Drivers of 1/10 and 1/8 scale crawlers and off-road cars need a sealed brushless high-torque RC servo to turn the front wheels. They hold the wheels against rocks for minutes, drive through mud and streams, and mend their own cars at a bench with small screwdrivers. A damaged gear must be replaceable without unsoldering anything. The car's servo saver takes the hard knocks.

The servo replaces one of standard size, so its chassis opening, screw pattern, horn and receiver connection are fixed. We expect to sell 1,500 a year, which leaves little over which to spread tooling.

| Need | Target or limit |
|---|---|
| Stall torque at 8.4 V | 4.7 N m |
| Lasting torque | at least 1.0 N m, in 40 °C air |
| Speed, unloaded at 8.4 V | 60° in 0.12 s or less |
| Travel | at least 75° each way |
| Free play at the horn | 1° or less |
| Link load | stall force on a 24 mm horn, from any direction |
| Chassis opening | 41 x 20.5 mm |
| Mounting | four screws on 10 x 48.5 mm, with grommets or washers; output axis 14 mm from the nearer pair |
| Horn | 25-tooth spline, 5.9 mm, M3 screw |
| Height over all | 48 mm or less |
| Mass | 100 g or less |
| Protection | IP67 |
| Supply and signal | 6.0 to 8.4 V, 500 to 2,500 µs pulse, three-way receiver plug at 2.54 mm pitch that bears 3 A lastingly |
| Works cost | €95 or less |

The designer's answer:

**What the horn asks for**

At stall the link pulls with 4.7 N m / 0.024 m = 196 N, and it may pull from any side. That force and the last gear mesh size the output shaft, its bearings and the case around them. The opening limits the body to about 20 x 40.5 mm, which leaves 0.25 mm a side.

I start from the largest motor that stands upright in that width: 17 mm across and 15 mm long, with Hall sensors. It gives 27 mN m at 8 A and turns at 2,800 rpm/V. A motor lying along the case would need a right-angle stage, so it stands at the end away from the output, pinion up.

At 246:1 the motor would just reach the torque, 27 mN m x 246 x 0.71 = 4.7 N m, taking about 92% for each of four meshes, but only if the lead and the electronics took nothing. I therefore gear it 269:1. Then 24.6 mN m is enough, which is 7.3 A, and 9% of the voltage, or 0.7 V, is left for those losses. The controller holds the current to 7.3 A, so that a stall loads the teeth with no more than 4.7 N m. The speed follows: 2,800 x 8.4 / 269 = 87 rpm by the motor's constant, or about 86 rpm allowing for drag, which is 60° in 0.116 s.

**Folding 269:1 into 20 mm**

The output wheel can be little over 17 mm across, so the last stage is 3:1: 11 and 33 teeth of module 0.5 at 11 mm centres. With three stages, the first two would have to give 90:1 between them, about 9.5:1 each. On 9 mm centres even 9 and 81 teeth mean module 0.2, too fine for a crawler. Four stages allow modules of 0.25, 0.3, 0.4 and 0.5, with 10:62, 13:47, 9:36 and 11:33 teeth; the finest are at the motor, where the load is least.

Four stages laid out in a row would take 9 + 9 + 9 + 11 = 38 mm between motor and output. I fold them instead. Gears 1 and 3 turn on one middle pin, and gear 2 turns over the motor's own axis, so motor and output are 20 mm apart. Gear 2 has to clear the motor pinion, so its wheel is a bell over a small tower on the deck, and the tower's top carries its lower bush.

The gaps are small. The first wheel passes the output shaft's neck with 11 - 7.88 - 2.95 = 0.17 mm, and the third passes the shaft's shoulder by 0.23 mm, or by 0.13 mm at the fillet at the shoulder's foot. The neck is 5.9 mm thick for that reason.

At stall gear 3 carries 1.7 N m, gear 2 0.47 N m and gear 1 0.14 N m. The last mesh sees 4.7 / 0.00825 = 570 N along the pitch circle, or 606 N on the flank. I estimate 2,250 MPa of flank pressure, which rules out brass and unhardened steel. All the gears are hobbed from 16MnCr5 and case-hardened. One steel and one heat treatment for eight gear pieces also serves the cost aim. The pinions are shifted outward and their wheels inward by the same amount, which keeps small pinions from being undercut much and leaves the centres alone. Each pinion of a compound gear has one end of its teeth turned down and pressed into a matching hole in its wheel.

**Holding the shafts**

The output shaft runs in a 5 x 13 x 4 mm bearing in the deck and two of 6 x 13 x 3.5 mm, one on the other, in the top case, with the wheel between. A plain bush on top would carry the load, but its wear would become steering play. A single bearing there, 16 mm above the lower one, would take about 300 N from the mesh and 196 x 22.8 / 16 = 279 N from the horn, so about 575 N in the worst direction, and its static rating is about 430 N. A larger bearing would run into the screws of the ring on top, whose threads already come within 0.6 mm of the seat.

The second bearing needs a collar on the plateau and lifts the horn by 3.5 mm, to 26.3 mm above the lower bearing. The middle of the pair is 17.8 mm above it and that of the mesh 7.85 mm. The pair then takes 606 x 7.85 / 17.8 = 267 N from the mesh and 196 x 26.3 / 17.8 = 290 N from the horn, together 557 N against 860 N. One seat, bored in one pass, helps the two share it. When the horn pulls the other way, the lower bearing takes 606 - 267 + 290 - 196 = 433 N, or slightly less, as the pair also resists tilting. Its rating is about 430 N too, so it has nothing in hand.

The middle pin is hardened bearing steel, 2.48 mm thick. Gear 2's pinion has nine teeth and no room for a bore, so it is solid with a 1.99 mm journal at each end. Pin and journals sit in four flanged brass bushes. Tight height tolerances through the case would cost more than choosing a shim for each of the three shafts, so a shim leaves 0.05 mm of end play. Pin and journals are ground to suit each batch of bores, for the same reason.

**A case that sheds heat and keeps water out**

At 1.0 N m the motor draws about 1.55 A and makes 1.55² x 1.05 ohm = 2.5 W. The outside, with five grooves round the middle but without ears or plateau, is about 6,600 mm². At 10 W/m²K that is a rise of some 38 K in still air. Plastic would trap this heat and give under the bearings. In steel the case, about 38 g in aluminium, would weigh 38 x 2.9 = 110 g, over the limit. So it is 6061-T6 aluminium, anodised, in three pieces: top, middle and cap.

Die casting would need three tools, and the bearing seats, registers and threads would still have to be machined. At 1,500 a year and €95, I mill the case from solid. The rooms are therefore ovals with large end radii that a cutter can follow, and their round ends leave the corners free for four M2 x 25 screws.

A 0.5 mm O-ring lies round the spigot at each joint in a 0.38 mm deep rebate, squeezed by 24%. The shaft has a 1 mm O-ring in a 0.8 mm radial gap, and it runs on the ground journal. Each case screw has its own O-ring. The ring round the boss is turned aluminium with six M1.4 screws; it carries no bearing load.

**Angle, current and the lead**

A potentiometer track would wear, so a magnet on the lower end of the output shaft faces an angle chip on a small board under the deck. The output wheel is toothed all round, which leaves travel to the firmware: 90° each way, with no hard stop.

The main board lies above the cap and its transistors press on a thermal pad there. The motor's eight pins are soldered straight into it, and the sensor board plugs in by a four-way header, so the only wires inside are the short ends of the lead. The plug bears 3 A lastingly, so the controller allows the stall's 7.3 A for 2 s only.

The three cores leave through a moulded rubber grommet low in the end wall. Its nose stands out 1.6 mm, so that end goes into the chassis first, tilted. From the far bottom edge to the end wall just above the nose is √(40.5² + 4.7²) = 40.8 mm, which passes 41 mm in a thin plate.

**Building and mending**

Bushes and lower bearing go into the middle case first. Gear 1 slides in sideways under the tower, then come the pin, the motor from below, gear 2, the output gear, gear 3 and the shims. The top case goes on over a greased sleeve that protects the shaft seal from the spline. The boards and cap follow from below.

To change a gear, the owner takes off the horn and four screws and lifts the top. Gear 3 and the output gear then come out by hand, because the magnet's holder passes through the lower bearing. Neutral must be set again after a new output gear. Spares must come with the sleeve and a choice of shims, and gear 2 with journals to suit the bushes' batch. For the motor pinion the other gears and the cap come off, then the two screws of the motor and the two of the main board. Motor and board come out together, still soldered, and a small puller, sold with the spare pinion, draws the old one off. A motor change means taking out gears and unsoldering eight pins.

**Check against the brief**

- Stall torque: 4.7 N m by calculation at 7.3 A, with 9% of the voltage left for losses in the lead and the electronics; to be tested. Some 25 K of warming uses that 9% up, so a hot stall needs a winding of lower resistance. I estimate only 7% in hand on flank pressure, with no shock allowance and no clutch; the servo saver is needed. Root stress and fatigue are still to be worked out.
- Lasting torque: not shown. At 1.0 N m the case reaches about 40 + 38 = 78 °C, which calls for a burn warning; 1.3 N m at 2 A would make it 104 °C, so that limit must drop. Winding temperature to be worked out and tested.
- Speed: 0.116 s by calculation, only 3% inside the limit; drag to be worked out, speed to be tested.
- Travel: met, 90° each way against 75°.
- Free play: estimated at 0.5°, to be tested.
- Link load: not shown for the lower bearing. The upper pair has a static safety of 860 / 557 = 1.5 in the worst direction, where a single bearing would have 430 / 575 = 0.75; the lower bearing has about 1.0, with nothing in hand, and must give way to a stronger one. How evenly the pair shares the load is to be worked out and tested.
- Opening: met by the 40.5 x 20 mm body; past a plate thicker than 40.5 x sin 9° - 4.7 x cos 9° = 1.7 mm the nose must squeeze, which is to be tested, or be made shorter.
- Mounting: met, 10 x 48.5 mm and 14 mm. The ears' roots stand 0.3 mm proud, so the servo must sit on its grommets or washers.
- Horn: met, 25 teeth, 5.9 mm, M3.
- Height: met, 47.1 mm against 48 mm.
- Mass: met by estimate, at about 96 g against 100 g. The specification says 86 g, but case, gears, motor and bearings alone make 38 + 23 + 18 + 6 = 85 g, so it may come out about 10 g heavier; all parts are to be weighed.
- IP67: to be tested.
- Supply, signal and plug: met by the choice of parts, with 2 A lasting against the plug's 3 A; the 2 s limit is to be tested.
- Gear change without unsoldering: met. The motor pinion is held by a low-strength compound, its grip to be tested, and the shaft's flat carries the torque. It stands 1 mm clear of the motor's pilot, since a puller could not get behind it at 0.3 mm.
- Cost: not costed; quotes must be set against the €95 before release. Milling without casting tools, one gear steel, chosen shims and batch-ground pins serve it.

One more weak spot: behind the grooves the wall beside the motor is only (18.6 - 17.1) / 2 = 0.75 mm. Its strength must be calculated, or the grooves made shallower.

design.py (build123d, millimetres) builds the pieces and their assembly, and ends with product, the parts list, where each made piece names the folder of its shop programs. Its other words: bodies: what moves as one, the first standing still; joins: how the copies of a body hold; joints: a tree, each at 0 in the pose drawn; couples: gears, screws, belts and cables; cables: drawn only; order: each copy with the way it comes from, and how far; show: about six seconds of the product at work; stands: false if it is held, hung or bolted down; mounted: what a wall, door or bench holds; yearly: how many are made in a year; spec: the ratings, loads, sizes and flows of such a product; drives: what moves each axis; tools: tool points with their payload; tolerances: datums, sizes and fits that matter, by piece. Part 1 of 2:

FILE: design.py
"""Sealed brushless steering servo, standard size: z along the output shaft, y along the case toward it."""

import math
from collections import namedtuple

from build123d import *


# Case, outside
CASE_W, CASE_L, CORNER_R = 20, 40.5, 1
CAP_H, MIDDLE_H, TOP_H = 2, 20.7, 12.1
EDGE, SMALL_EDGE, SEAM_EDGE = 0.3, 0.2, 0.1
GROOVES, GROOVE_FROM, GROOVE_PITCH = 5, 4.5, 3.25
GROOVE_W, GROOVE_DEEP, GROOVE_R = 1.6, 0.7, 1.5
OUTPUT_Y = CASE_L / 2 - 10
PLATEAU_W, PLATEAU_H, PLATEAU_CHAMFER = 18.8, 2.4, 1.3
PLATEAU_FRONT, PLATEAU_BOW_R, PLATEAU_CORNER_R = -18.9, 40, 3
BOSS_D, BOSS_H, SHAFT_HOLE_D = 12.5, 2.4, 6.3
RING_H, RING_PCD, RING_SCREWS, RING_ANGLE = 1.9, 15.6, 6, 30
RING_HOLE_D, RING_SINK_D = 1.5, 2.7

# Ears: the standard servo mounting, four holes on 48.5 x 10
EAR_SPAN, EAR_FROM, EAR_T = 54.7, 4.9, 2.2
EAR_HOLE_D, EAR_HOLES_X, EAR_HOLES_Y = 4.5, 10, 48.5
EAR_SLOT_W, EAR_TIP_R = 3, 0.4
EAR_ROOT_RISE, EAR_ROOT_R, EAR_ROOT_END = 0.3, 1, 22.2

# Case joints: a spigot in a register, and round it an O-ring that the screws squeeze between the joint faces
FIT, RIM_FIT = 0.04, 0.04  # play of a spigot, and of the gearbox's rim, on its diameter
ROOM_W, SPIGOT_H, REGISTER_DEEP, REGISTER_LEAD_IN = 17.6, 1.1, 1.5, 0.15
RIM_H, RIM_STEP_Y = 3, 6  # the rim stands full height wherever the output wheel leaves room
CORD, REBATE_W, REBATE_DEEP = 0.5, 0.65, 0.38
CASE_SCREWS_X, CASE_SCREWS_Y, CASE_HOLE_D = 15.4, 35.9, 2.2
HEAD_SEAT_D, HEAD_SEAT_DEEP, SCREW_GLAND_D, SCREW_GLAND_DEEP = 3.7, 0.9, 2.8, 0.6
CAP_FLOOR, CAP_POCKET_W, SPIGOT_GAP_W = 1, 16.3, 8.4

# Screws and tapped holes
Screw = namedtuple("Screw", "d pitch length head_d head_h")
CASE_SCREW = Screw(2, 0.4, 25, 3.5, 0.9)  # a servo case screw; its pan head is that of JCIS 10-70 type 3
RING_SCREW = Screw(1.4, 0.3, 3.5, 2.5, 0.7)  # JCIS 10-70 type 3 countersunk
INNER_SCREW = Screw(1.6, 0.35, 4, 3.2, 1.3)  # ISO 7045
Tapped = namedtuple("Tapped", "d pitch drill thread deep")
CASE_TAP = Tapped(2, 0.4, 1.6, 4, 5.2)
RING_TAP = Tapped(1.4, 0.3, 1.1, 2.2, 2.7)
BOARD_TAP = Tapped(1.6, 0.35, 1.3, 3.6, 4.2)
HORN_TAP = Tapped(3, 0.5, 2.5, 6.5, 7.6)
HORN_SINK_D, INNER_HOLE_D = 3.5, 1.8

# Gear train, 269 : 1; the pinions are topped to leave a land of 0.45 module or more
THINNING = 0.01  # each tooth is this much thinner, for backlash
THINNING_1, THINNING_2 = 0.04, 0.02  # the two fast wheels take more, which hardly reaches the output
Gear = namedtuple("Gear", "module teeth shift tip_d thinning", defaults=[THINNING])
MOTOR_PINION, WHEEL_1 = Gear(0.25, 10, 0.45, 3.15), Gear(0.25, 62, -0.45, 15.75, THINNING_1)
PINION_1, WHEEL_2 = Gear(0.3, 13, 0.35, 4.65), Gear(0.3, 47, -0.35, 14.5, THINNING_2)
PINION_2, WHEEL_3 = Gear(0.4, 9, 0.45, 4.6), Gear(0.4, 36, -0.45, 14.84)
PINION_3, OUTPUT_WHEEL = Gear(0.5, 11, 0.4, 6.8), Gear(0.5, 33, -0.4, 17.1)
PRESSURE_ANGLE = 20
FACE_1, FACE_2, FACE_3, FACE_4 = 1, 1.5, 3.3, 5.3
GEAR_GAP, THRUST_PROUD = 0.2, 0.1
END_PLAY, SHIM_T = 0.05, 0.15  # each shaft's shim is chosen from 0.05 to 0.3 to leave this play
MIDDLE_SHIM_D, REAR_SHIM_D, OUTPUT_SHIM_D = 4, 3, 7
Stub = namedtuple("Stub", "d pilot_d length")
BELL_D, BELL_BORE, BELL_ROOF = 9, 6.5, 2
STUB_1, STUB_2, STUB_3 = Stub(4.2, 3.6, FACE_1), Stub(4.2, 3.2, BELL_ROOF), Stub(6.1, 5, FACE_3 + THRUST_PROUD)
STUB_LEAD_IN = 0.15
PRESS = 0.02  # interference of the wheels on their pinions, and of the magnet stem
Bush = namedtuple("Bush", "bore shank")
MIDDLE_BUSH, REAR_BUSH = Bush(2.5, 1.5), Bush(2, 2)
BUSH_D, BUSH_PRESS, FLANGE_D, FLANGE_T, SEAT_SPARE = 3.5, 0.03, 4.8, 0.3, 0.1
# Pressing them in closes the middle bushes to a push fit on the pin; the rear ones are sized again with a flat-ended burnishing pin
PIN_PLAY, JOURNAL_PLAY = 0.02, 0.01  # pin and journals are ground to suit the bores of each batch
PINION_1_BORE = 2.52  # as reamed: its wheel closes this thin pinion more than the third, which has the bushes' bore
REAR_JOURNAL_L = 2.2
MIDDLE_Y = OUTPUT_Y - PINION_3.module * (PINION_3.teeth + OUTPUT_WHEEL.teeth) / 2
MOTOR_Y = MIDDLE_Y - PINION_2.module * (PINION_2.teeth + WHEEL_3.teeth) / 2

# Output shaft, with one bearing under its wheel and two above
Bearing = namedtuple("Bearing", "bore d width inner_d outer_bore")
UPPER_BEARING, LOWER_BEARING = Bearing(6, 13, 3.5, 7.8, 11.2), Bearing(5, 13, 4, 7, 11.2)  # 686 and 695ZZ
UPPER_BEARINGS, COLLAR_D = 2, 18.4  # they share one seat, which the collar on the plateau makes deep enough
COLLAR_H = (UPPER_BEARINGS - 1) * UPPER_BEARING.width
BEARING_FIT = 0.01  # the outer rings are this tight in N7 seats, the inner rings this loose on g6 journals
NECK_D, SHOULDER_D, SHOULDER_R, SEAT_RELIEF_D, RELIEF = 5.9, 6.7, 0.5, 11.4, 0.2
SPLINE_TEETH, SPLINE_D, SPLINE_ROOT_D = 25, 5.9, 5.3  # the 25T servo horn spline: V flutes of 90 degrees
SPLINE_PROUD, SPLINE_L, SPLINE_CHAMFER = 4, 4.2, 0.5
RUN_OUT_D, RUN_OUT_W = 5.2, 0.6  # the groove in which the flutes end, clear of the seal's track
SHAFT_CORD, GLAND_D, GLAND_H = 1, 7.6, 1.3
SEAL_LEAD_L, SEAL_LEAD_ANGLE, SEAL_LEAD_R = 0.7, 20, 0.5  # ISO 3601-2 lead-in; it starts inside the bore of the O-ring in its gland

# Motor and gear deck
MOTOR_D, MOTOR_L, MOTOR_SHAFT_D, MOTOR_PILOT_D, MOTOR_PILOT_H = 17, 15, 1.5, 5, 1
MOTOR_SHAFT_L, MOTOR_FLAT, MOTOR_PILOT_PLAY = 3.7, 1.3, 0.02
MOTOR_SCREWS_X, MOTOR_TAP_DEEP, MOTOR_HEAD_SEAT_D, MOTOR_HEAD_DEEP = 10, 3, 3.4, 0.4
ROTOR_D, ROTOR_L, AIR_GAP, END_SHIELD = 8, 8.5, 0.3, 3.2
PHASE_Y, PHASE_PITCH, PHASE_PIN_D, HALL_X, HALL_PITCH, HALL_PIN_D = -3, 2.8, 0.8, -6.3, 1.5, 0.5  # the motor's solder pins
MOTOR_PIN_L, PIN_HOLE_PLAY = 1.8, 0.25
MOTOR_PINION_L, BOND_GAP = 1.7, 0.02  # the pinion is keyed by the shaft's flat and kept on by low-strength compound; a puller fits behind it
MOTOR_POCKET_D, PINION_ROOM_D, PINION_ROOM_UP = 17.1, 4, 2.2
WELL_W, WELL_DEEP, DECK_T, TOWER_D, WINDOW_D, STEM_PASSAGE_D = 16.2, 1.9, 2, 6, 16.1, 6

# Electronics bay
BAY_W, BAY_FROM, BAY_TO, BAY_R, CHANNEL_W = 17, 1, 17, 3, 8.6
SENSOR_LEDGE, SENSOR_ROOM_W, SENSOR_ROOM_L, SENSOR_ROOM_H = 9.4, 7.8, 11.4, 2.4
BOARD_T, BOARD_W, BOARD_END, BOARD_SCREWS_X, BOARD_SCREW_Y = 1, 15.8, 12.8, 11.8, -1
SENSOR_W, SENSOR_FRONT, SENSOR_BACK, SENSOR_R = 16.2, 6.5, 5, 3.5  # it enters the bay one way round only
MAGNET_D, MAGNET_H, MAGNET_POCKET_D, MAGNET_OVER_BOARD = 4, 2, 4.05, 2.6
CUP_D, STEM_HOLE_D, STEM_GRIP, STEM_HOLE_DEEP = 4.8, 2, 3, 4.2  # the cup passes through the lower bearing
PAD_W, PAD_L, PAD_T = 8.4, 14.2, 1  # the MOSFETs sink 0.3 into it
HEADER_Y, HEADER_WAYS, HEADER_PITCH, HEADER_W, HEADER_H = -4, 4, 1.27, 2.1, 2.5  # 1.27 mm pin header
HEADER_PIN, HEADER_PIN_L, HEADER_TAIL, HEADER_HOLE_D = 0.4, 3, 1.7, 0.7
SOCKET_W, SOCKET_L, SOCKET_H = 1.8, 5.5, 4.3  # its socket

# Lead: it leaves just above the cap, so that the servo can be tilted into a 41 x 20.5 opening
LEAD_Z, LEAD_Y, LEAD_PITCH, LEAD_D, LEAD_GRIP = 1.5, 11.3, 2.2, 1.5, 0.15
NOTCH_W, NOTCH_H, GROMMET_SQUEEZE, GROMMET_CRUSH = 7.4, 2.7, 0.15, 0.3
GROMMET_FLANGE_W, GROMMET_FLANGE_H, GROMMET_FLANGE_T = 8.4, 3.6, 1
GROMMET_NOSE, GROMMET_LIP = 1.6, 1.2
PLUG_W, PLUG_L, PLUG_T, PLUG_PITCH = 7.9, 14.2, 2.7, 2.54  # JR receiver plug
LEAD_BEND_R, LOOP_X, PLUG_X, PLUG_GAP = 7, -34, -16, 2.5

# Levels above the base
Z_MIDDLE = CAP_H
Z_TOP = Z_MIDDLE + MIDDLE_H
Z_COLLAR = Z_TOP + TOP_H + PLATEAU_H + COLLAR_H
Z_DECK = Z_TOP - WELL_DEEP
Z_MOTOR = Z_DECK - DECK_T
Z_SHAFT = Z_DECK - LOWER_BEARING.width
Z_WHEEL_1 = Z_DECK + FLANGE_T
Z_WHEEL_2 = Z_WHEEL_1 + FACE_1 + GEAR_GAP
Z_OUTPUT = Z_WHEEL_2 + FACE_2 + GEAR_GAP
Z_WHEEL_3 = Z_OUTPUT + FACE_4 + GEAR_GAP
Z_PINION_2 = Z_WHEEL_3 - GEAR_GAP - BELL_ROOF
Z_SHIMS = Z_WHEEL_3 + STUB_3.length
Z_THRUST = Z_SHIMS + SHIM_T + END_PLAY
Z_CEILING = Z_THRUST + FLANGE_T
Z_PIN = Z_DECK - MIDDLE_BUSH.shank - SEAT_SPARE
Z_BOARD = Z_MIDDLE + REGISTER_DEEP
Z_SENSOR = Z_MIDDLE + SENSOR_LEDGE
Z_MAGNET = Z_SENSOR + MAGNET_OVER_BOARD

# Sizes that follow from the levels, each from its own piece's underside
DECK = MIDDLE_H - WELL_DEEP
TOWER_TOP = Z_PINION_2 - FLANGE_T - Z_MIDDLE
LOWER_SEAT = Z_SHAFT - Z_MIDDLE
UPPER_SEAT_D, LOWER_SEAT_D = UPPER_BEARING.d - BEARING_FIT, LOWER_BEARING.d - BEARING_FIT
JOURNAL_D, LOWER_JOURNAL_D = UPPER_BEARING.bore - BEARING_FIT, LOWER_BEARING.bore - BEARING_FIT
PIN_D, REAR_JOURNAL_D = MIDDLE_BUSH.bore - PIN_PLAY, REAR_BUSH.bore - JOURNAL_PLAY
CEILING = Z_CEILING - Z_TOP
UPPER_SEAT = Z_THRUST + UPPER_BEARINGS * UPPER_BEARING.width - Z_TOP
COLLAR_TOP = TOP_H + PLATEAU_H + COLLAR_H
GLAND_FROM = UPPER_SEAT + RELIEF
WHEEL_FROM = Z_OUTPUT - Z_SHAFT
WHEEL_TOP = WHEEL_FROM + FACE_4
SHAFT_SHOULDER = Z_SHIMS - Z_SHAFT
SHAFT_L = Z_COLLAR + BOSS_H + SPLINE_PROUD - Z_SHAFT
SPLINE_FROM = SHAFT_L - SPLINE_L
RUN_OUT_FROM = SPLINE_FROM - RUN_OUT_W
JOURNAL_TO = RUN_OUT_FROM - SEAL_LEAD_L
SEAL_LEAD_D = JOURNAL_D - 2 * SEAL_LEAD_L * math.tan(math.radians(SEAL_LEAD_ANGLE))
CUP_H = Z_SHAFT - Z_MAGNET
PINION_1_L = Z_OUTPUT - Z_WHEEL_1
PINION_2_L = Z_SHIMS - Z_PINION_2
PINION_3_L = Z_SHIMS - Z_OUTPUT
BELL_H = Z_PINION_2 + BELL_ROOF - Z_WHEEL_2
MIDDLE_PIN_L = Z_CEILING + MIDDLE_BUSH.shank - SEAT_SPARE - Z_PIN
GROMMET_WALL = CASE_L / 2 - BAY_TO

UP = (Align.CENTER, Align.CENTER, Align.MIN)
DOWN = (Align.CENTER, Align.CENTER, Align.MAX)


def grid(across, along=0, y=0):
    return sorted({(i * across / 2, y + j * along / 2) for i in (-1, 1) for j in (-1, 1)})


def polar(radius, degrees, y=0):
    return radius * math.cos(math.radians(degrees)), y + radius * math.sin(math.radians(degrees))


CASE_SCREW_AT = grid(CASE_SCREWS_X, CASE_SCREWS_Y)
EAR_HOLE_AT = grid(EAR_HOLES_X, EAR_HOLES_Y)
MOTOR_SCREW_AT = grid(MOTOR_SCREWS_X, y=MOTOR_Y)
BOARD_SCREW_AT = grid(BOARD_SCREWS_X, y=BOARD_SCREW_Y)
SENSOR_SCREW_AT = grid(BOARD_SCREWS_X, y=OUTPUT_Y)
PHASE_PIN_AT = [(k * PHASE_PITCH, PHASE_Y) for k in range(-1, 2)]
HALL_PIN_AT = [(HALL_X, MOTOR_Y + k * HALL_PITCH) for k in range(-2, 3)]
RING_SCREW_ANGLES = [RING_ANGLE + k * 360 / RING_SCREWS for k in range(RING_SCREWS)]
RING_SCREW_AT = [polar(RING_PCD / 2, a, OUTPUT_Y) for a in RING_SCREW_ANGLES]
TOP_BUSHES = [(MIDDLE_BUSH, MIDDLE_Y, CEILING), (REAR_BUSH, MOTOR_Y, CEILING)]
DECK_BUSHES = [(MIDDLE_BUSH, MIDDLE_Y, DECK), (REAR_BUSH, MOTOR_Y, TOWER_TOP)]


def level(z):
    return Plane.XY.offset(z)


def at(points, z):
    return Locations(*[(x, y, z) for x, y in points])


def rim(part, z, diameter):
    """The circular edges of that diameter at height z."""
    return [e for e in part.edges().filter_by(GeomType.CIRCLE)
            if abs(e.arc_center.Z - z) < 1e-4 and abs(2 * e.radius - diameter) < 1e-4]


def oval(width, z=0):
    """The rooms' outline: round about the output and about its mirror image."""
    with BuildSketch(level(z)) as outline:
        SlotCenterToCenter(2 * OUTPUT_Y, width, rotation=90)
    return outline.sketch


def case_outline(z=0):
    with BuildSketch(level(z)) as outline:
        RectangleRounded(CASE_W, CASE_L, CORNER_R)
    return outline.sketch


def ear_outline(z=0):
    with BuildSketch(level(z)) as outline:
        RectangleRounded(CASE_W, EAR_SPAN, CORNER_R)
        with Locations(*EAR_HOLE_AT):
            Circle(EAR_HOLE_D / 2, mode=Mode.SUBTRACT)
        with Locations(*grid(EAR_HOLES_X, EAR_SPAN)):
            Rectangle(EAR_SLOT_W, EAR_SPAN - EAR_HOLES_Y, mode=Mode.SUBTRACT)
        fillet([v for v in outline.vertices() if abs(v.Y) > EAR_HOLES_Y / 2
                and abs(abs(abs(v.X) - EAR_HOLES_X / 2) - EAR_SLOT_W / 2) < 1e-4], EAR_TIP_R)
    return outline.sketch


def plateau_outline(z=0, round_end=True):
    """The label face: bowed in front, and round about the output unless it runs straight on."""
    with BuildSketch(level(z)) as outline:
        with Locations((0, PLATEAU_FRONT)):
            Rectangle(PLATEAU_W, (OUTPUT_Y if round_end else CASE_L) - PLATEAU_FRONT, align=(Align.CENTER, Align.MIN))
            Circle(PLATEAU_BOW_R, align=(Align.CENTER, Align.MIN), mode=Mode.INTERSECT)
        fillet([v for v in outline.vertices() if v.Y < 0 and abs(v.X) > 1], PLATEAU_CORNER_R)
        if round_end:
            with Locations((0, OUTPUT_Y)):
                Circle(PLATEAU_W / 2)
    return outline.sketch


def bay_outline(z=0):
    with BuildSketch(level(z)) as outline:
        SlotCenterToCenter(2 * OUTPUT_Y, BAY_W, rotation=90)
        with Locations((0, BAY_FROM)):
            Rectangle(CASE_W, BAY_TO - BAY_FROM, align=(Align.CENTER, Align.MIN), mode=Mode.INTERSECT)
        fillet([v for v in outline.vertices() if abs(v.Y - OUTPUT_Y) > 1], BAY_R)
    return outline.sketch


def board_outline():
    with BuildSketch() as outline:
        SlotCenterToCenter(2 * OUTPUT_Y, BOARD_W, rotation=90)
        with Locations((0, BOARD_END)):
            Rectangle(CASE_W, CASE_L, align=(Align.CENTER, Align.MIN), mode=Mode.SUBTRACT)
    return outline.sketch


def root_d(gear):
    return gear.module * (gear.teeth - 2.5 + 2 * gear.shift)


def flank(gear, inner_d, outer_d):
    """Radius and half the tooth's angle at the foot, the middle and the end of the involute."""
    pressure = math.radians(PRESSURE_ANGLE)
    base_r = gear.module * gear.teeth / 2 * math.cos(pressure)
    involute = lambda a: math.tan(a) - a
    at_base = (math.pi / 2 + 2 * gear.shift * math.tan(pressure) - gear.thinning / gear.module) / gear.teeth + involute(pressure)
    return [(r, math.degrees(at_base - involute(math.acos(min(1, base_r / r)))))
            for r in (inner_d / 2, (inner_d + outer_d) / 4, outer_d / 2)]


def all_round(tooth, count):
    return Face(Wire([edge.rotate(Axis.Z, k * 360 / count) for k in range(count) for edge in tooth.edges()]))


def toothed(gear, z=0, stub=None):
    """Involute teeth with round roots, the first one on +x. With a stub: the hole that takes its turned-down teeth, tight on their tips."""
    foot_d, outer_d = (stub.pilot_d, stub.d - PRESS) if stub else (root_d(gear) + gear.module, gear.tip_d)
    side, pitch = flank(gear, foot_d, outer_d), 360 / gear.teeth
    (foot_r, foot), (_, tip) = side[0], side[-1]
    with BuildLine() as tooth:
        for hand in (-1, 1):
            ThreePointArc(*[polar(r, hand * half) for r, half in side])
        CenterArc((0, 0), outer_d / 2, -tip, 2 * tip)
        ThreePointArc(polar(foot_r, foot), polar(foot_r if stub else root_d(gear) / 2, pitch / 2), polar(foot_r, pitch - foot))
    with BuildSketch(level(z)) as outline:
        add(all_round(tooth, gear.teeth))
    return outline.sketch


def flatted(z=0, play=0):
    """The section of the motor shaft's end, its flat toward +x."""
    with BuildSketch(level(z)) as outline:
        Circle((MOTOR_SHAFT_D + play) / 2)
        with Locations((MOTOR_FLAT - MOTOR_SHAFT_D / 2 + play / 2, 0)):
            Rectangle(MOTOR_SHAFT_D, MOTOR_SHAFT_D, align=(Align.MIN, Align.CENTER), mode=Mode.SUBTRACT)
    return outline.sketch


def tapped_holes(points, z, tap, way):
    """Blind threads that open at height z and run up (1) or down (-1)."""
    with BuildPart() as holes:
        with at(points, z):
            Cylinder(tap.d / 2, tap.thread, align=UP if way > 0 else DOWN)
            Cylinder(tap.drill / 2, tap.deep, align=UP if way > 0 else DOWN)
    return holes.part


def rebate():
    """The room for a case O-ring, and behind it the lead-in of the register."""
    with BuildPart() as room:
        extrude(oval(ROOM_W + 2 * REBATE_W), REBATE_DEEP)
        extrude(oval(ROOM_W + 2 * REGISTER_LEAD_IN, REBATE_DEEP), REGISTER_LEAD_IN, taper=45)
    return room.part


def make_top_case():
    with BuildPart() as case:
        # Plateau: its chamfer runs straight on and dies away on the round end
        extrude(plateau_outline(TOP_H, round_end=False), PLATEAU_H)
        chamfer(case.edges().group_by(Axis.Z)[-1], PLATEAU_CHAMFER)
        extrude(plateau_outline(TOP_H), PLATEAU_H, mode=Mode.INTERSECT)
        with BuildPart() as body:
            extrude(case_outline(), TOP_H)
            chamfer(body.edges().group_by(Axis.Z)[-1], EDGE)
            chamfer(body.edges().group_by(Axis.Z)[0], SEAM_EDGE)
        # Ears, and their thicker roots
        with BuildPart() as ears:
            extrude(ear_outline(EAR_FROM), EAR_T)
            chamfer(ears.edges().group_by(Axis.Z)[-1] + ears.edges().group_by(Axis.Z)[0], SMALL_EDGE)
        with BuildPart():
            with BuildSketch(Plane.YZ):
                with Locations((0, EAR_FROM + EAR_T / 2)):
                    Rectangle(2 * EAR_ROOT_END, EAR_T + 2 * EAR_ROOT_RISE)
                with Locations(*grid(2 * EAR_ROOT_END, EAR_T + 2 * EAR_ROOT_R, EAR_FROM + EAR_T / 2)):
                    Circle(EAR_ROOT_R, mode=Mode.SUBTRACT)
            extrude(amount=CASE_W / 2, both=True)
            with at(EAR_HOLE_AT, 0):
                Cylinder(EAR_HOLE_D / 2 + SMALL_EDGE, TOP_H, align=UP, mode=Mode.SUBTRACT)
        # Collar round the upper bearings, and the boss on it
        with Locations((0, OUTPUT_Y, TOP_H)):
            Cylinder(COLLAR_D / 2, PLATEAU_H + COLLAR_H, align=UP)
        with Locations((0, OUTPUT_Y, COLLAR_TOP)):
            Cylinder((BOSS_D - FIT) / 2, BOSS_H, align=UP)
        chamfer(rim(case, COLLAR_TOP + BOSS_H, BOSS_D - FIT), EDGE)
        # Gear room, with the O-ring's rebate at its mouth
        extrude(oval(ROOM_W), CEILING, mode=Mode.SUBTRACT)
        add(rebate(), mode=Mode.SUBTRACT)
        # Bearing seat, relief for the inner ring, seal gland and shaft hole
        with Locations((0, OUTPUT_Y, CEILING)):
            Cylinder(UPPER_SEAT_D / 2, UPPER_SEAT - CEILING, align=UP, mode=Mode.SUBTRACT)
            Cylinder(SEAT_RELIEF_D / 2, GLAND_FROM - CEILING, align=UP, mode=Mode.SUBTRACT)
            Cylinder(GLAND_D / 2, GLAND_FROM + GLAND_H - CEILING, align=UP, mode=Mode.SUBTRACT)
            Cylinder(SHAFT_HOLE_D / 2, TOP_H, align=UP, mode=Mode.SUBTRACT)
        chamfer(rim(case, CEILING, UPPER_SEAT_D) + rim(case, GLAND_FROM, GLAND_D), EDGE)
        for bush, y, face in TOP_BUSHES:
            with Locations((0, y, face)):
                Cylinder(BUSH_D / 2, bush.shank + SEAT_SPARE, align=UP, mode=Mode.SUBTRACT)
        chamfer(rim(case, CEILING, BUSH_D), SMALL_EDGE)
        add(tapped_holes(CASE_SCREW_AT, 0, CASE_TAP, 1), mode=Mode.SUBTRACT)
        add(tapped_holes(RING_SCREW_AT, COLLAR_TOP, RING_TAP, -1), mode=Mode.SUBTRACT)
    return case.part


def make_middle_case():
    with BuildPart() as case:
        extrude(case_outline(), MIDDLE_H)
        chamfer(case.edges().group_by(Axis.Z)[0] + case.edges().group_by(Axis.Z)[-1], SEAM_EDGE)
        # Cooling grooves, cut bright after anodising
        with BuildSketch(*[level(GROOVE_FROM + k * GROOVE_PITCH) for k in range(GROOVES)]):
            Rectangle(CASE_W + 2, CASE_L + 2)
            RectangleRounded(CASE_W - 2 * GROOVE_DEEP, CASE_L - 2 * GROOVE_DEEP, GROOVE_R, mode=Mode.SUBTRACT)
        extrude(amount=GROOVE_W, mode=Mode.SUBTRACT)
        # Rim that locates the top case, stepped down under the output wheel; the gear deck is sunk inside it
        extrude(oval(ROOM_W - RIM_FIT, MIDDLE_H), RIM_H)
        chamfer(case.edges().group_by(Axis.Z)[-1], EDGE)
        with Locations((0, RIM_STEP_Y, MIDDLE_H + SPIGOT_H)):
            Box(CASE_W, CASE_L, RIM_H, align=(Align.CENTER, Align.MIN, Align.MIN), mode=Mode.SUBTRACT)
        extrude(oval(WELL_W, DECK), WELL_DEEP + RIM_H, mode=Mode.SUBTRACT)
        # Tower over the motor pinion, with a window for the first wheel
        with Locations((0, MOTOR_Y, DECK)):
            Cylinder(TOWER_D / 2, TOWER_TOP - DECK, align=UP)
        with Locations((0, MIDDLE_Y, DECK)):
            Cylinder(WINDOW_D / 2, GROOVE_W, align=UP, mode=Mode.SUBTRACT)
        for bush, y, face in DECK_BUSHES:
            with Locations((0, y, face)):
                Cylinder(BUSH_D / 2, bush.shank + SEAT_SPARE, align=DOWN, mode=Mode.SUBTRACT)
            chamfer(rim(case, face, BUSH_D), SMALL_EDGE)
        # Seat of the lower bearing, relief for its inner ring, and the passage for the magnet
        with Locations((0, OUTPUT_Y, DECK)):
            Cylinder(LOWER_SEAT_D / 2, LOWER_BEARING.width, align=DOWN, mode=Mode.SUBTRACT)
            Cylinder(SEAT_RELIEF_D / 2, LOWER_BEARING.width + RELIEF, align=DOWN, mode=Mode.SUBTRACT)
            Cylinder(STEM_PASSAGE_D / 2, DECK, align=DOWN, mode=Mode.SUBTRACT)
        chamfer(rim(case, DECK, LOWER_SEAT_D), EDGE)
        # Register for the cap, whose floor carries the main board
        extrude(oval(ROOM_W), REGISTER_DEEP, mode=Mode.SUBTRACT)
        add(rebate(), mode=Mode.SUBTRACT)
        # Motor pocket, pilot bore and pinion room
        with Locations((0, MOTOR_Y, 0)):
            Cylinder(MOTOR_POCKET_D / 2, DECK - DECK_T, align=UP, mode=Mode.SUBTRACT)
            Cylinder(MOTOR_PILOT_D / 2, DECK - DECK_T + MOTOR_PILOT_H + RELIEF, align=UP, mode=Mode.SUBTRACT)
            Cylinder(PINION_ROOM_D / 2, DECK + PINION_ROOM_UP, align=UP, mode=Mode.SUBTRACT)
        chamfer(rim(case, DECK - DECK_T, MOTOR_PILOT_D), EDGE)
        with at(MOTOR_SCREW_AT, DECK):
            CounterBoreHole(INNER_HOLE_D / 2, MOTOR_HEAD_SEAT_D / 2, MOTOR_HEAD_DEEP, DECK_T)
        # Bay, the channel between the board's ledges, and the room for the angle chip
        extrude(bay_outline(), SENSOR_LEDGE, mode=Mode.SUBTRACT)
        Box(CHANNEL_W, CHANNEL_W, SENSOR_LEDGE, align=UP, mode=Mode.SUBTRACT)
        with BuildSketch():
            with Locations((0, OUTPUT_Y)):
                RectangleRounded(SENSOR_ROOM_W, SENSOR_ROOM_L, BAY_R)
        extrude(amount=SENSOR_LEDGE + SENSOR_ROOM_H, mode=Mode.SUBTRACT)
        add(tapped_holes(BOARD_SCREW_AT, REGISTER_DEEP, BOARD_TAP, 1), mode=Mode.SUBTRACT)
        add(tapped_holes(SENSOR_SCREW_AT, SENSOR_LEDGE, BOARD_TAP, 1), mode=Mode.SUBTRACT)
        with at(CASE_SCREW_AT, 0):
            Hole(CASE_HOLE_D / 2)
        # Notch for the lead's grommet, which the cap closes
        with Locations((0, CASE_L / 2, 0)):
            Box(NOTCH_W, 2 * GROMMET_WALL + 1, NOTCH_H, align=UP, mode=Mode.SUBTRACT)
    return case.part


def make_bottom_cap():
    """Both ends are alike, so that it fits either way round."""
    with BuildPart() as cap:
        extrude(case_outline(), CAP_H)
        chamfer(cap.edges().group_by(Axis.Z)[0], SMALL_EDGE)
        extrude(oval(ROOM_W - FIT, CAP_H), SPIGOT_H)
        chamfer(cap.edges().group_by(Axis.Z)[-1], SMALL_EDGE)
        extrude(oval(CAP_POCKET_W, CAP_FLOOR), CAP_H + SPIGOT_H, mode=Mode.SUBTRACT)
        # Under the grommet the spigot is only as high as the O-ring
        with Locations((0, 0, CAP_H + REBATE_DEEP)):
            Box(SPIGOT_GAP_W, CASE_L, SPIGOT_H, align=UP, mode=Mode.SUBTRACT)
        with at(CASE_SCREW_AT, 0):
            Cylinder(HEAD_SEAT_D / 2, HEAD_SEAT_DEEP, align=UP, mode=Mode.SUBTRACT)
            Cylinder(SCREW_GLAND_D / 2, HEAD_SEAT_DEEP + SCREW_GLAND_DEEP, align=UP, mode=Mode.SUBTRACT)
            Hole(CASE_HOLE_D / 2)
    return cap.part


def make_red_ring():
    with BuildPart() as ring:
        Cylinder(PLATEAU_W / 2, RING_H, align=UP)
        Hole(BOSS_D / 2)
        chamfer(rim(ring, RING_H, PLATEAU_W) + rim(ring, 0, BOSS_D), SMALL_EDGE)
        with Locations((0, 0, RING_H)):
            with PolarLocations(RING_PCD / 2, RING_SCREWS, RING_ANGLE):
                CounterSinkHole(RING_HOLE_D / 2, RING_SINK_D / 2, counter_sink_angle=90)
    return ring.part


def make_output_gear():
    with BuildPart() as gear:
        # Spline with its chamfered tip
        with BuildSketch(level(SPLINE_FROM)):
            Circle(SPLINE_D / 2)
            with PolarLocations(SPLINE_ROOT_D / 2, SPLINE_TEETH):
                Rectangle(1, 1, rotation=-45, align=Align.MIN, mode=Mode.SUBTRACT)
        extrude(amount=SPLINE_L)
        with Locations((0, 0, SHAFT_L)):
            Cone(SPLINE_D / 2 - SPLINE_CHAMFER + SPLINE_L, SPLINE_D / 2 - SPLINE_CHAMFER, SPLINE_L, align=DOWN, mode=Mode.INTERSECT)
        # Lower journal, neck and wheel; shoulder, the journal for bearing and seal, and the spline's run-out groove
        Cylinder(LOWER_JOURNAL_D / 2, LOWER_BEARING.width, align=UP)
        extrude(toothed(OUTPUT_WHEEL, WHEEL_FROM), FACE_4)
        with Locations((0, 0, WHEEL_FROM)):
            Cylinder(NECK_D / 2, WHEEL_FROM - LOWER_BEARING.width, align=DOWN)
        with Locations((0, 0, WHEEL_TOP)):
            Cylinder(SHOULDER_D / 2, SHAFT_SHOULDER - WHEEL_TOP, align=UP)
            Cylinder(JOURNAL_D / 2, JOURNAL_TO - WHEEL_TOP, align=UP)
            Cylinder(RUN_OUT_D / 2, SPLINE_FROM - WHEEL_TOP, align=UP)
        fillet(rim(gear, WHEEL_FROM, NECK_D) + rim(gear, WHEEL_TOP, SHOULDER_D), SHOULDER_R)
        chamfer(rim(gear, 0, LOWER_JOURNAL_D), EDGE)
        # Lead-in for the O-ring, blended into the journal
        with Locations((0, 0, JOURNAL_TO)):
            Cone(JOURNAL_D / 2, SEAL_LEAD_D / 2, SEAL_LEAD_L, align=UP)
        fillet(rim(gear, JOURNAL_TO, JOURNAL_D), SEAL_LEAD_R)
        # Hole for the magnet stem, and the thread for the horn's screw
        Cylinder(STEM_HOLE_D / 2, STEM_HOLE_DEEP, align=UP, mode=Mode.SUBTRACT)
        chamfer(rim(gear, 0, STEM_HOLE_D), SMALL_EDGE)
        add(tapped_holes([(0, 0)], SHAFT_L, HORN_TAP, -1), mode=Mode.SUBTRACT)
        chamfer(rim(gear, SHAFT_L, HORN_TAP.d), (HORN_SINK_D - HORN_TAP.d) / 2)
    return gear.part


def stubbed_pinion(gear, length, stub, stub_on_top=False):
    with BuildPart() as pinion:
        extrude(toothed(gear), length)
        # The stub: teeth turned down, with a lead-in
        end, way = (length, -1) if stub_on_top else (0, 1)
        with BuildSketch(Plane.XZ):
            Polygon((stub.d / 2 - STUB_LEAD_IN, end), (gear.tip_d, end), (gear.tip_d, end + way * stub.length),
                    (stub.d / 2, end + way * stub.length), (stub.d / 2, end + way * STUB_LEAD_IN), align=None)
        revolve(axis=Axis.Z, mode=Mode.SUBTRACT)
    return pinion.part


def make_first_pinion():
    with BuildPart() as pinion:
        add(stubbed_pinion(PINION_1, PINION_1_L, STUB_1))
        Hole(PINION_1_BORE / 2)
    return pinion.part


def make_second_pinion():
    """Solid, with a journal at each end: nine teeth leave no rim round a bore."""
    with BuildPart() as pinion:
        add(stubbed_pinion(PINION_2, PINION_2_L, STUB_2))
        with Locations((0, 0, -REAR_JOURNAL_L)):
            Cylinder(REAR_JOURNAL_D / 2, PINION_2_L + 2 * REAR_JOURNAL_L, align=UP)
        chamfer(rim(pinion, -REAR_JOURNAL_L, REAR_JOURNAL_D) + rim(pinion, PINION_2_L + REAR_JOURNAL_L, REAR_JOURNAL_D), SMALL_EDGE)
    return pinion.part


def make_third_pinion():
    with BuildPart() as pinion:
        add(stubbed_pinion(PINION_3, PINION_3_L, STUB_3, stub_on_top=True))
        Hole(MIDDLE_BUSH.bore / 2)
    return pinion.part


def make_motor_pinion():
    with BuildPart() as pinion:
        extrude(toothed(MOTOR_PINION), MOTOR_PINION_L)
        extrude(flatted(play=BOND_GAP), MOTOR_PINION_L, mode=Mode.SUBTRACT)
    return pinion.part


def make_first_wheel():
    with BuildPart() as wheel:
        extrude(toothed(WHEEL_1), FACE_1)
        extrude(toothed(PINION_1, stub=STUB_1), FACE_1, mode=Mode.SUBTRACT)
    return wheel.part


def make_second_wheel():
    with BuildPart() as wheel:
        extrude(toothed(WHEEL_2), FACE_2)
        Cylinder(BELL_D / 2, BELL_H, align=UP)
        chamfer(rim(wheel, BELL_H, BELL_D), EDGE)
        Cylinder(BELL_BORE / 2, BELL_H - BELL_ROOF, align=UP, mode=Mode.SUBTRACT)
        extrude(toothed(PINION_2, stub=STUB_2), BELL_H, mode=Mode.SUBTRACT)
    return wheel.part


def make_third_wheel():
    with BuildPart() as wheel:
        extrude(toothed(WHEEL_3), FACE_3)
        extrude(toothed(PINION_3, stub=STUB_3), FACE_3, mode=Mode.SUBTRACT)
    return wheel.part


def make_middle_pin():
    with BuildPart() as pin:
        Cylinder(PIN_D / 2, MIDDLE_PIN_L, align=UP)
        chamfer(pin.edges().filter_by(GeomType.CIRCLE), SMALL_EDGE)
    return pin.part


def make_bush(size):
    """The flange bears on the case at z = 0; the gear runs on its other face."""
    with BuildPart() as bush:
        Cylinder(FLANGE_D / 2, FLANGE_T, align=UP)
        Cylinder((BUSH_D + BUSH_PRESS) / 2, size.shank, align=DOWN)
        Hole(size.bore / 2)
        chamfer(rim(bush, -size.shank, BUSH_D + BUSH_PRESS) + rim(bush, FLANGE_T, size.bore), SMALL_EDGE)
    return bush.part


def make_middle_bush():
    return make_bush(MIDDLE_BUSH)


def make_rear_bush():
    return make_bush(REAR_BUSH)


def make_magnet_stem():
    with BuildPart() as stem:
        Cylinder(CUP_D / 2, CUP_H, align=UP)
        Cylinder((STEM_HOLE_D + PRESS) / 2, CUP_H + STEM_GRIP, align=UP)
        Cylinder(MAGNET_POCKET_D / 2, MAGNET_H, align=UP, mode=Mode.SUBTRACT)
        chamfer(rim(stem, CUP_H + STEM_GRIP, STEM_HOLE_D + PRESS), EDGE)
    return stem.part


def grommet_body():
    with BuildPart() as body:
        # Waist, which the cap squeezes into the notch, and the flange behind the wall
        Box(NOTCH_W + 2 * GROMMET_SQUEEZE, GROMMET_WALL, NOTCH_H + GROMMET_CRUSH, align=(Align.CENTER, Align.MAX, Align.MIN))
        with Locations((0, -GROMMET_WALL, 0)):
            Box(GROMMET_FLANGE_W, GROMMET_FLANGE_T, GROMMET_FLANGE_H, align=(Align.CENTER, Align.MAX, Align.MIN))
        # Nose, with a lip on the wall at each side and one on the cap
        with Locations((0, 0, NOTCH_H)):
            Box(NOTCH_W + 2 * GROMMET_LIP, GROMMET_NOSE, NOTCH_H + GROMMET_LIP, align=(Align.CENTER, Align.MIN, Align.MAX))
        fillet(body.edges().filter_by(Axis.Z).group_by(Axis.Y)[-1], GROMMET_LIP)
        # The O-ring's rebate runs on through its underside
        with Locations((0, OUTPUT_Y - CASE_L / 2, 0)):
            Cylinder(ROOM_W / 2 + REBATE_W, REBATE_DEEP, align=UP, mode=Mode.SUBTRACT)
    return body.part


def lead_cores():
    """The grommet's three holes: tight on the cores, which are bonded into them to take a pull off the solder."""
    with BuildPart() as cores:
        with BuildSketch(Plane.XZ.offset(-GROMMET_NOSE)):
            with Locations((0, LEAD_Z)):
                with GridLocations(LEAD_PITCH, 0, 3, 1):
                    Circle((LEAD_D - LEAD_GRIP) / 2)
        extrude(amount=GROMMET_NOSE + GROMMET_WALL + GROMMET_FLANGE_T)
    return cores.part


def make_grommet():
    """The end wall's face is y = 0, and the cap's joint face z = 0."""
    with BuildPart() as grommet:
        add(grommet_body())
        add(lead_cores(), mode=Mode.SUBTRACT)
    return grommet.part


def header_row(y=0):
    return [((k - (HEADER_WAYS - 1) / 2) * HEADER_PITCH, y) for k in range(HEADER_WAYS)]


def make_main_board():
    with BuildPart() as board:
        extrude(board_outline(), BOARD_T)
        for points, d in ((BOARD_SCREW_AT, INNER_HOLE_D), (PHASE_PIN_AT, PHASE_PIN_D + PIN_HOLE_PLAY), (HALL_PIN_AT, HALL_PIN_D + PIN_HOLE_PLAY)):
            with at(points, 0):
                Hole(d / 2)
    return board.part


def make_sensor_board():
    with BuildPart() as board:
        with BuildSketch():
            with Locations((0, SENSOR_BACK)):
                RectangleRounded(SENSOR_W, SENSOR_FRONT + SENSOR_BACK, SENSOR_R, align=(Align.CENTER, Align.MAX))
        extrude(amount=BOARD_T)
        for points, d in ((grid(BOARD_SCREWS_X), INNER_HOLE_D), (header_row(HEADER_Y), HEADER_HOLE_D)):
            with at(points, 0):
                Hole(d / 2)
    return board.part


# Bought parts


def make_motor_stator():
    """Can with winding, end shields and Hall sensors, and solder pins at the rear; the mounting face is z = 0."""
    with BuildPart() as can:
        Cylinder(MOTOR_D / 2, MOTOR_L, align=DOWN)
        Cylinder((MOTOR_PILOT_D - MOTOR_PILOT_PLAY) / 2, MOTOR_PILOT_H, align=UP)
        chamfer(rim(can, 0, MOTOR_D) + rim(can, -MOTOR_L, MOTOR_D), EDGE)
        with Locations((0, 0, -END_SHIELD)):
            Cylinder(ROTOR_D / 2 + AIR_GAP, ROTOR_L + 2 * AIR_GAP, align=DOWN, mode=Mode.SUBTRACT)
        Hole((MOTOR_SHAFT_D + FIT) / 2)
        with at(grid(MOTOR_SCREWS_X), 0):
            Hole(INNER_SCREW.d / 2, MOTOR_TAP_DEEP)
        for points, d in ((PHASE_PIN_AT, PHASE_PIN_D), (HALL_PIN_AT, HALL_PIN_D)):
            with at([(x, y - MOTOR_Y) for x, y in points], -MOTOR_L):
                Cylinder(d / 2, MOTOR_PIN_L, align=DOWN)
            chamfer(rim(can, -MOTOR_L - MOTOR_PIN_L, d), d / 4)
    return can.part


def make_motor_rotor():
    with BuildPart() as rotor:
        shoulder = MOTOR_SHAFT_L - MOTOR_PINION_L
        with Locations((0, 0, shoulder)):
            Cylinder(MOTOR_SHAFT_D / 2, shoulder + MOTOR_L - RELIEF, align=DOWN)
        extrude(flatted(shoulder), MOTOR_PINION_L)
        chamfer(rotor.edges().group_by(Axis.Z)[-1], SEAM_EDGE)
        with Locations((0, 0, -END_SHIELD - AIR_GAP)):
            Cylinder(ROTOR_D / 2, ROTOR_L, align=DOWN)
    return rotor.part


def make_inner_ring(bearing):
    with BuildPart() as ring:
        Cylinder(bearing.inner_d / 2, bearing.width, align=UP)
        Hole(bearing.bore / 2)
        chamfer(rim(ring, 0, bearing.bore) + rim(ring, bearing.width, bearing.bore), 0.1)
    return ring.part


def make_outer_ring(bearing):
    """With its balls and their cage or shields, as one sunken ring."""
    with BuildPart() as ring:
        Cylinder(bearing.d / 2, bearing.width, align=UP)
        chamfer(ring.edges().filter_by(GeomType.CIRCLE), 0.1)
        Hole((bearing.inner_d + FIT) / 2)
        with Locations((0, 0, 0), (0, 0, bearing.width)):
            Cylinder(bearing.outer_bore / 2, 2 * RELIEF, mode=Mode.SUBTRACT)
    return ring.part


def cross_recess(screw, z):
    with BuildPart() as recess:
        with Locations((0, 0, z)):
            Cone(0.12 * screw.head_d, 0.32 * screw.head_d, 0.7 * screw.head_h, align=DOWN)
        with BuildSketch(level(z)):
            for turn in (0, 90):
                Rectangle(screw.head_d, 0.14 * screw.head_d, rotation=turn)
        extrude(amount=-screw.head_h, mode=Mode.INTERSECT)
    return recess.part


def make_pan_screw(screw):
    with BuildPart() as pan:
        Cylinder(screw.head_d / 2, screw.head_h, align=UP)
        fillet(rim(pan, screw.head_h, screw.head_d), 0.45 * screw.head_h)
        Cylinder(screw.d / 2, screw.length, align=DOWN)
        chamfer(rim(pan, -screw.length, screw.d), 0.6 * screw.pitch)
        add(cross_recess(screw, screw.head_h), mode=Mode.SUBTRACT)
    return pan.part


def make_ring_screw():
    """The head's top is z = 0."""
    with BuildPart() as screw:
        Cylinder(RING_SCREW.d / 2, RING_SCREW.length, align=DOWN)
        chamfer(rim(screw, -RING_SCREW.length, RING_SCREW.d), 0.6 * RING_SCREW.pitch)
        Cone(RING_SCREW.d / 2, RING_SCREW.head_d / 2, (RING_SCREW.head_d - RING_SCREW.d) / 2, align=DOWN)
        add(cross_recess(RING_SCREW, 0), mode=Mode.SUBTRACT)
    return screw.part


def make_o_ring(bore, cord):
    with BuildPart() as ring:
        Torus((bore + cord) / 2, cord / 2)
    return ring.part


def make_case_o_ring():
    """As it lies round a spigot."""
    radius = (ROOM_W + CORD) / 2
    with BuildPart() as ring:
        with BuildSketch(Plane.XZ):
            with Locations((-radius, 0), (radius, 0)):
                Circle(CORD / 2)
        extrude(amount=OUTPUT_Y, both=True)
        for end in (-1, 1):
            with BuildSketch(Plane.XZ.offset(-end * OUTPUT_Y)):
                with Locations((end * radius, 0)):
                    Circle(CORD / 2)
            revolve(axis=Axis((0, end * OUTPUT_Y, 0), (0, 0, 1)), revolution_arc=180)
    return ring.part


def make_shim(bore, d):
    with BuildPart() as shim:
        Cylinder(d / 2, SHIM_T, align=UP)
        Hole(bore / 2)
    return shim.part


def make_magnet():
    with BuildPart() as magnet:
        Cylinder(MAGNET_D / 2, MAGNET_H, align=UP)
        chamfer(magnet.edges().filter_by(GeomType.CIRCLE), SMALL_EDGE)
    return magnet.part


def make_thermal_pad():
    with BuildPart() as pad:
        Box(PAD_W, PAD_L, PAD_T, align=UP)
    return pad.part


def make_sensor_socket():
    with BuildPart() as socket:
        Box(SOCKET_L, SOCKET_W, SOCKET_H, align=UP)
        with at(header_row(), SOCKET_H):
            Box(HEADER_PIN, HEADER_PIN, SOCKET_H - 1, align=DOWN, mode=Mode.SUBTRACT)
        chamfer([e for mouth in socket.faces().sort_by(Axis.Z)[-1].inner_wires() for e in mouth.edges()], EDGE)
    return socket.part


def make_sensor_plug():
    """A pin header; its bar bears on the board at z = 0, and its pins point down."""
    with BuildPart() as plug:
        Box(HEADER_WAYS * HEADER_PITCH, HEADER_W, HEADER_H, align=DOWN)
        with at(header_row(), HEADER_TAIL):
            Box(HEADER_PIN, HEADER_PIN, HEADER_TAIL + HEADER_H + HEADER_PIN_L, align=DOWN)
    return plug.part


def make_receiver_plug():
    """The wires enter at x = 0; two bevelled edges key it."""
    with BuildPart() as plug:
        Box(PLUG_L, PLUG_W, PLUG_T, align=(Align.MIN, Align.CENTER, Align.MIN))
        chamfer(plug.edges().filter_by(Axis.X).group_by(Axis.Z)[-1], 0.6)
        with Locations((PLUG_L, 0, PLUG_T / 2)):
            with GridLocations(0, PLUG_PITCH, 1, 3):
                Box(PLUG_L, 1, 1, mode=Mode.SUBTRACT)
        with Locations((PLUG_L / 2 - 2, 0, PLUG_T)):
            with GridLocations(0, PLUG_PITCH, 1, 3):
                Box(2.5, 1.4, 1, mode=Mode.SUBTRACT)
    return plug.part


def meshed(turn, gear, mate, toward):
    """How far a gear's mate, which lies toward that angle, is turned to put a gap against its tooth."""
    return (toward + 180 + 180 / mate.teeth + (toward - turn) * gear.teeth / mate.teeth) % 360

TURN_3 = meshed(0, OUTPUT_WHEEL, PINION_3, -90)
TURN_2 = meshed(TURN_3, WHEEL_3, PINION_2, -90)
TURN_1 = meshed(TURN_2, WHEEL_2, PINION_1, 90)
TURN_MOTOR = meshed(TURN_1, WHEEL_1, MOTOR_PINION, -90)
INVERTED = (180, 0, 0)
Z_RING_SCREW = Z_COLLAR + RING_H - (RING_SINK_D - RING_SCREW.head_d) / 2
LEAD_OUT_Y = CASE_L / 2 + GROMMET_NOSE + 1
PLUG_Y = CASE_L / 2 + PLUG_GAP + PLUG_W / 2

if __name__ == "__main__":
    middle_bush, rear_bush, inner_screw, case_o_ring = make_middle_bush(), make_rear_bush(), make_pan_screw(INNER_SCREW), make_case_o_ring()
    case_screw, ring_screw, screw_o_ring = make_pan_screw(CASE_SCREW), make_ring_screw(), make_o_ring(CASE_SCREW.d - 0.1, CORD)
    upper_inner_ring, upper_outer_ring = make_inner_ring(UPPER_BEARING), make_outer_ring(UPPER_BEARING)
    assembly = Compound(children=[
        Location((0, 0, Z_MIDDLE)) * make_middle_case(),  # Middle case-1
        Location((0, 0, Z_TOP)) * make_top_case(),  # Top case-1
        Location((0, 0, 0)) * make_bottom_cap(),  # Bottom cap-1
        Location((0, OUTPUT_Y, Z_COLLAR)) * make_red_ring(),  # Red ring-1
        *[Location((x, y, Z_RING_SCREW)) * ring_screw for x, y in RING_SCREW_AT],  # Ring screw
        *[Location((x, y, HEAD_SEAT_DEEP), INVERTED) * case_screw for x, y in CASE_SCREW_AT],  # Case screw
        *[Location((x, y, HEAD_SEAT_DEEP + SCREW_GLAND_DEEP / 2)) * screw_o_ring for x, y in CASE_SCREW_AT],  # Screw O-ring
        *[Location((0, 0, z + REBATE_DEEP / 2)) * case_o_ring for z in (Z_MIDDLE, Z_TOP)],  # Case O-ring
        Location((0, OUTPUT_Y, Z_TOP + GLAND_FROM + GLAND_H / 2)) * make_o_ring(UPPER_BEARING.bore - 0.2, SHAFT_CORD),  # Shaft O-ring-1
        Location((0, OUTPUT_Y, Z_SHAFT)) * make_output_gear(),  # Output gear-1
        *[Location((0, OUTPUT_Y, Z_THRUST + k * UPPER_BEARING.width)) * upper_inner_ring for k in range(UPPER_BEARINGS)],  # Upper bearing inner ring
        *[Location((0, OUTPUT_Y, Z_THRUST + k * UPPER_BEARING.width)) * upper_outer_ring for k in range(UPPER_BEARINGS)],  # Upper bearing outer ring
        Location((0, OUTPUT_Y, Z_SHAFT)) * make_inner_ring(LOWER_BEARING),  # Lower bearing inner ring-1
        Location((0, OUTPUT_Y, Z_SHAFT)) * make_outer_ring(LOWER_BEARING),  # Lower bearing outer ring-1
        Location((0, MIDDLE_Y, Z_OUTPUT), TURN_3) * make_third_pinion(),  # Third pinion-1
        Location((0, MIDDLE_Y, Z_WHEEL_3), TURN_3) * make_third_wheel(),  # Third wheel-1
        Location((0, MOTOR_Y, Z_PINION_2), TURN_2) * make_second_pinion(),  # Second pinion-1
        Location((0, MOTOR_Y, Z_WHEEL_2), TURN_2) * make_second_wheel(),  # Second wheel-1
        Location((0, MIDDLE_Y, Z_WHEEL_1), TURN_1) * make_first_pinion(),  # First pinion-1
        Location((0, MIDDLE_Y, Z_WHEEL_1), TURN_1) * make_first_wheel(),  # First wheel-1
        Location((0, MOTOR_Y, Z_MOTOR + MOTOR_SHAFT_L - MOTOR_PINION_L), TURN_MOTOR) * make_motor_pinion(),  # Motor pinion-1
        Location((0, MOTOR_Y, Z_MOTOR), TURN_MOTOR) * make_motor_rotor(),  # Motor rotor-1
        Location((0, MOTOR_Y, Z_MOTOR)) * make_motor_stator(),  # Motor stator-1
        *[Location((x, y, Z_DECK - MOTOR_HEAD_DEEP)) * inner_screw for x, y in MOTOR_SCREW_AT],  # Motor screw
        Location((0, MIDDLE_Y, Z_PIN)) * make_middle_pin(),  # Middle pin-1
        Location((0, MIDDLE_Y, Z_DECK)) * middle_bush,  # Middle bush-1
        Location((0, MIDDLE_Y, Z_CEILING), INVERTED) * middle_bush,  # Middle bush-2
        Location((0, MOTOR_Y, Z_MIDDLE + TOWER_TOP)) * rear_bush,  # Rear bush-1
        Location((0, MOTOR_Y, Z_CEILING), INVERTED) * rear_bush,  # Rear bush-2
        Location((0, MIDDLE_Y, Z_SHIMS)) * make_shim(MIDDLE_BUSH.bore, MIDDLE_SHIM_D),  # Thrust shim-1
        Location((0, MOTOR_Y, Z_SHIMS)) * make_shim(REAR_BUSH.bore, REAR_SHIM_D),  # Rear shim-1
        Location((0, OUTPUT_Y, Z_SHIMS)) * make_shim(UPPER_BEARING.bore, OUTPUT_SHIM_D),  # Output shim-1
        Location((0, OUTPUT_Y, Z_MAGNET)) * make_magnet_stem(),  # Magnet stem-1
        Location((0, OUTPUT_Y, Z_MAGNET)) * make_magnet(),  # Sensor magnet-1
        Location((0, OUTPUT_Y, Z_SENSOR - BOARD_T)) * make_sensor_board(),  # Sensor board-1
        Location((0, 0, Z_BOARD - BOARD_T)) * make_main_board(),  # Main board-1
        *[Location((x, y, Z_SENSOR - BOARD_T), INVERTED) * inner_screw for x, y in SENSOR_SCREW_AT],  # Board screw
        *[Location((x, y, Z_BOARD - BOARD_T), INVERTED) * inner_screw for x, y in BOARD_SCREW_AT],  # Board screw
        Location((0, OUTPUT_Y + HEADER_Y, Z_BOARD)) * make_sensor_socket(),  # Sensor socket-1
        Location((0, OUTPUT_Y + HEADER_Y, Z_SENSOR - BOARD_T)) * make_sensor_plug(),  # Sensor plug-1
        Location((0, 0, CAP_FLOOR)) * make_thermal_pad(),  # Thermal pad-1
        Location((0, CASE_L / 2, Z_MIDDLE)) * make_grommet(),  # Grommet-1
        Location((PLUG_X, PLUG_Y, 0)) * make_receiver_plug(),  # Receiver plug-1
    ])


def copies(name, count):
    return [f"{name}-{k + 1}" for k in range(count)]


def made(folder, material, finish, **more):
    return {"folder": folder, "material": material, "finish": finish, **more}


def bought(name, material, finish, grams, **more):
    return {"bought": name, "material": material, "finish": finish, "grams": grams, **more}


def male(screw, start=0):
    return [{"male": True, "d": screw.d, "pitch": screw.pitch, "from": [0, 0, -start], "to": [0, 0, -screw.length]}]


def put(names, way=(0, 0, 1), travel=25):
    return {"put": [names] if isinstance(names, str) else names, "from": list(way), "travel": travel}


def group(name, first, *steps):
    return {"group": name, "steps": [{"put": [first] if isinstance(first, str) else first}, *steps]}


def flanks(width, z):
    """Both sides of the gearbox's rim or of its room are finished in one pass; at their limits the two widths still go together."""
    return {"general": "ISO 2768-mK", "features": [{"at": [x, y, z], "place": RIM_FIT / 4} for x, y in grid(width)]}


def hinge(name, body, y, z, **more):
    return {"name": name, "type": "hinge", "on": "case", "moves": body, "at": [0, y, z], "axis": [0, 0, 1], **more}


def stage(follows, drive, pinion, wheel, between):
    return {"follows": follows, "drive": drive, "ratio": -wheel.teeth / pinion.teeth, "between": between}


def wire(d, colour, *points):
    return {"d": d, "finish": f"{colour} plastic", "through": [["case", list(p), list(way)] for p, way in points]}


BELOW, BACK, LEFT, RIGHT = (0, 0, -1), (0, 1, 0), (-1, 0, 0), (1, 0, 0)
Z_LEAD = Z_MIDDLE + LEAD_Z


def lead_wire(k, colour):
    """It lies on the board, its stripped end bent down into its hole."""
    x, loop = k * LEAD_PITCH, 3.5 * LEAD_D
    far = LEAD_OUT_Y + LEAD_BEND_R + x
    return wire(LEAD_D, colour, ((x, LEAD_Y, Z_BOARD + 0.6 * LEAD_D), BACK), ((x, BAY_TO - GROMMET_FLANGE_T, Z_LEAD), BACK), ((x, LEAD_OUT_Y, Z_LEAD), BACK),
                ((-LEAD_BEND_R, far, Z_LEAD + 1), LEFT), ((LOOP_X, far, PLUG_T / 2 + 2 * loop), LEFT), ((LOOP_X - loop, far - 1, PLUG_T / 2 + loop), BELOW),
                ((LOOP_X, far - 2, PLUG_T / 2), RIGHT), ((PLUG_X, PLUG_Y + k * PLUG_PITCH, PLUG_T / 2), RIGHT))


ALUMINIUM, BRASS, NITRILE = "aluminium 6061-T6", "brass C360", "rubber NBR"
GEAR_STEEL, SHIM_STEEL = "case-hardening steel 16MnCr5", "stainless spring steel 301"
BLACK, RED = "#14171c anodised aluminium", "#c01c30 anodised aluminium"
MOTOR = "brushless inner-rotor motor 17 x 15 with Hall sensors, solder pins and flatted shaft, 8.4 V, 2800 rpm/V, 27 mN m and 8 A at stall"
UPPER, LOWER = "ball bearing 686, open, 6 x 13 x 3.5", "ball bearing 695ZZ, 5 x 13 x 4"
UPPER_RINGS = [[f"Upper bearing inner ring-{k}", f"Upper bearing outer ring-{k}"] for k in range(UPPER_BEARINGS, 0, -1)]  # the far bearing goes in first
LOWER_RINGS = ["Lower bearing inner ring-1", "Lower bearing outer ring-1"]
STALL_NM, TRAVEL = 4.7, 90

product = {
    "name": "Sealed brushless high-torque RC servo",
    "yearly": 1500,
    "pieces": {
        "Top case": made("top_case", ALUMINIUM, BLACK),
        # The rooms are black like the outside; only the grooves, and the top case's bevel, are bare aluminium
        "Middle case": made("middle_case", ALUMINIUM, BLACK, inside="aluminium"),
        "Bottom cap": made("bottom_cap", ALUMINIUM, BLACK),
        "Red ring": made("red_ring", ALUMINIUM, RED),
        "Output gear": made("output_gear", GEAR_STEEL, "nickel"),
        "Third pinion": made("third_pinion", GEAR_STEEL, "steel"),
        "Third wheel": made("third_wheel", GEAR_STEEL, "steel"),
        "Second pinion": made("second_pinion", GEAR_STEEL, "steel"),
        "Second wheel": made("second_wheel", GEAR_STEEL, "steel"),
        "First pinion": made("first_pinion", GEAR_STEEL, "steel"),
        "First wheel": made("first_wheel", GEAR_STEEL, "steel"),
        "Motor pinion": made("motor_pinion", GEAR_STEEL, "steel"),
        "Middle pin": made("middle_pin", "bearing steel 100Cr6", "steel"),
        "Middle bush": made("middle_bush", BRASS, "brass"),
        "Rear bush": made("rear_bush", BRASS, "brass"),
        "Magnet stem": made("magnet_stem", BRASS, "brass"),
        "Grommet": made("grommet", NITRILE, "black rubber"),
        "Main board": made("main_board", "FR4", "green plastic"),
        "Sensor board": made("sensor_board", "FR4", "green plastic"),
        "Motor stator": bought(MOTOR, "steel", "zinc steel", 15, threads=[
            {"male": False, "d": INNER_SCREW.d, "pitch": INNER_SCREW.pitch, "from": [x, y, 0], "to": [x, y, -MOTOR_TAP_DEEP]}
            for x, y in grid(MOTOR_SCREWS_X)]),
        "Motor rotor": bought(MOTOR, "steel", "steel", 3.4),
        "Upper bearing inner ring": bought(UPPER, "bearing steel 100Cr6", "steel", 0.5),
        "Upper bearing outer ring": bought(UPPER, "bearing steel 100Cr6", "steel", 1.4),
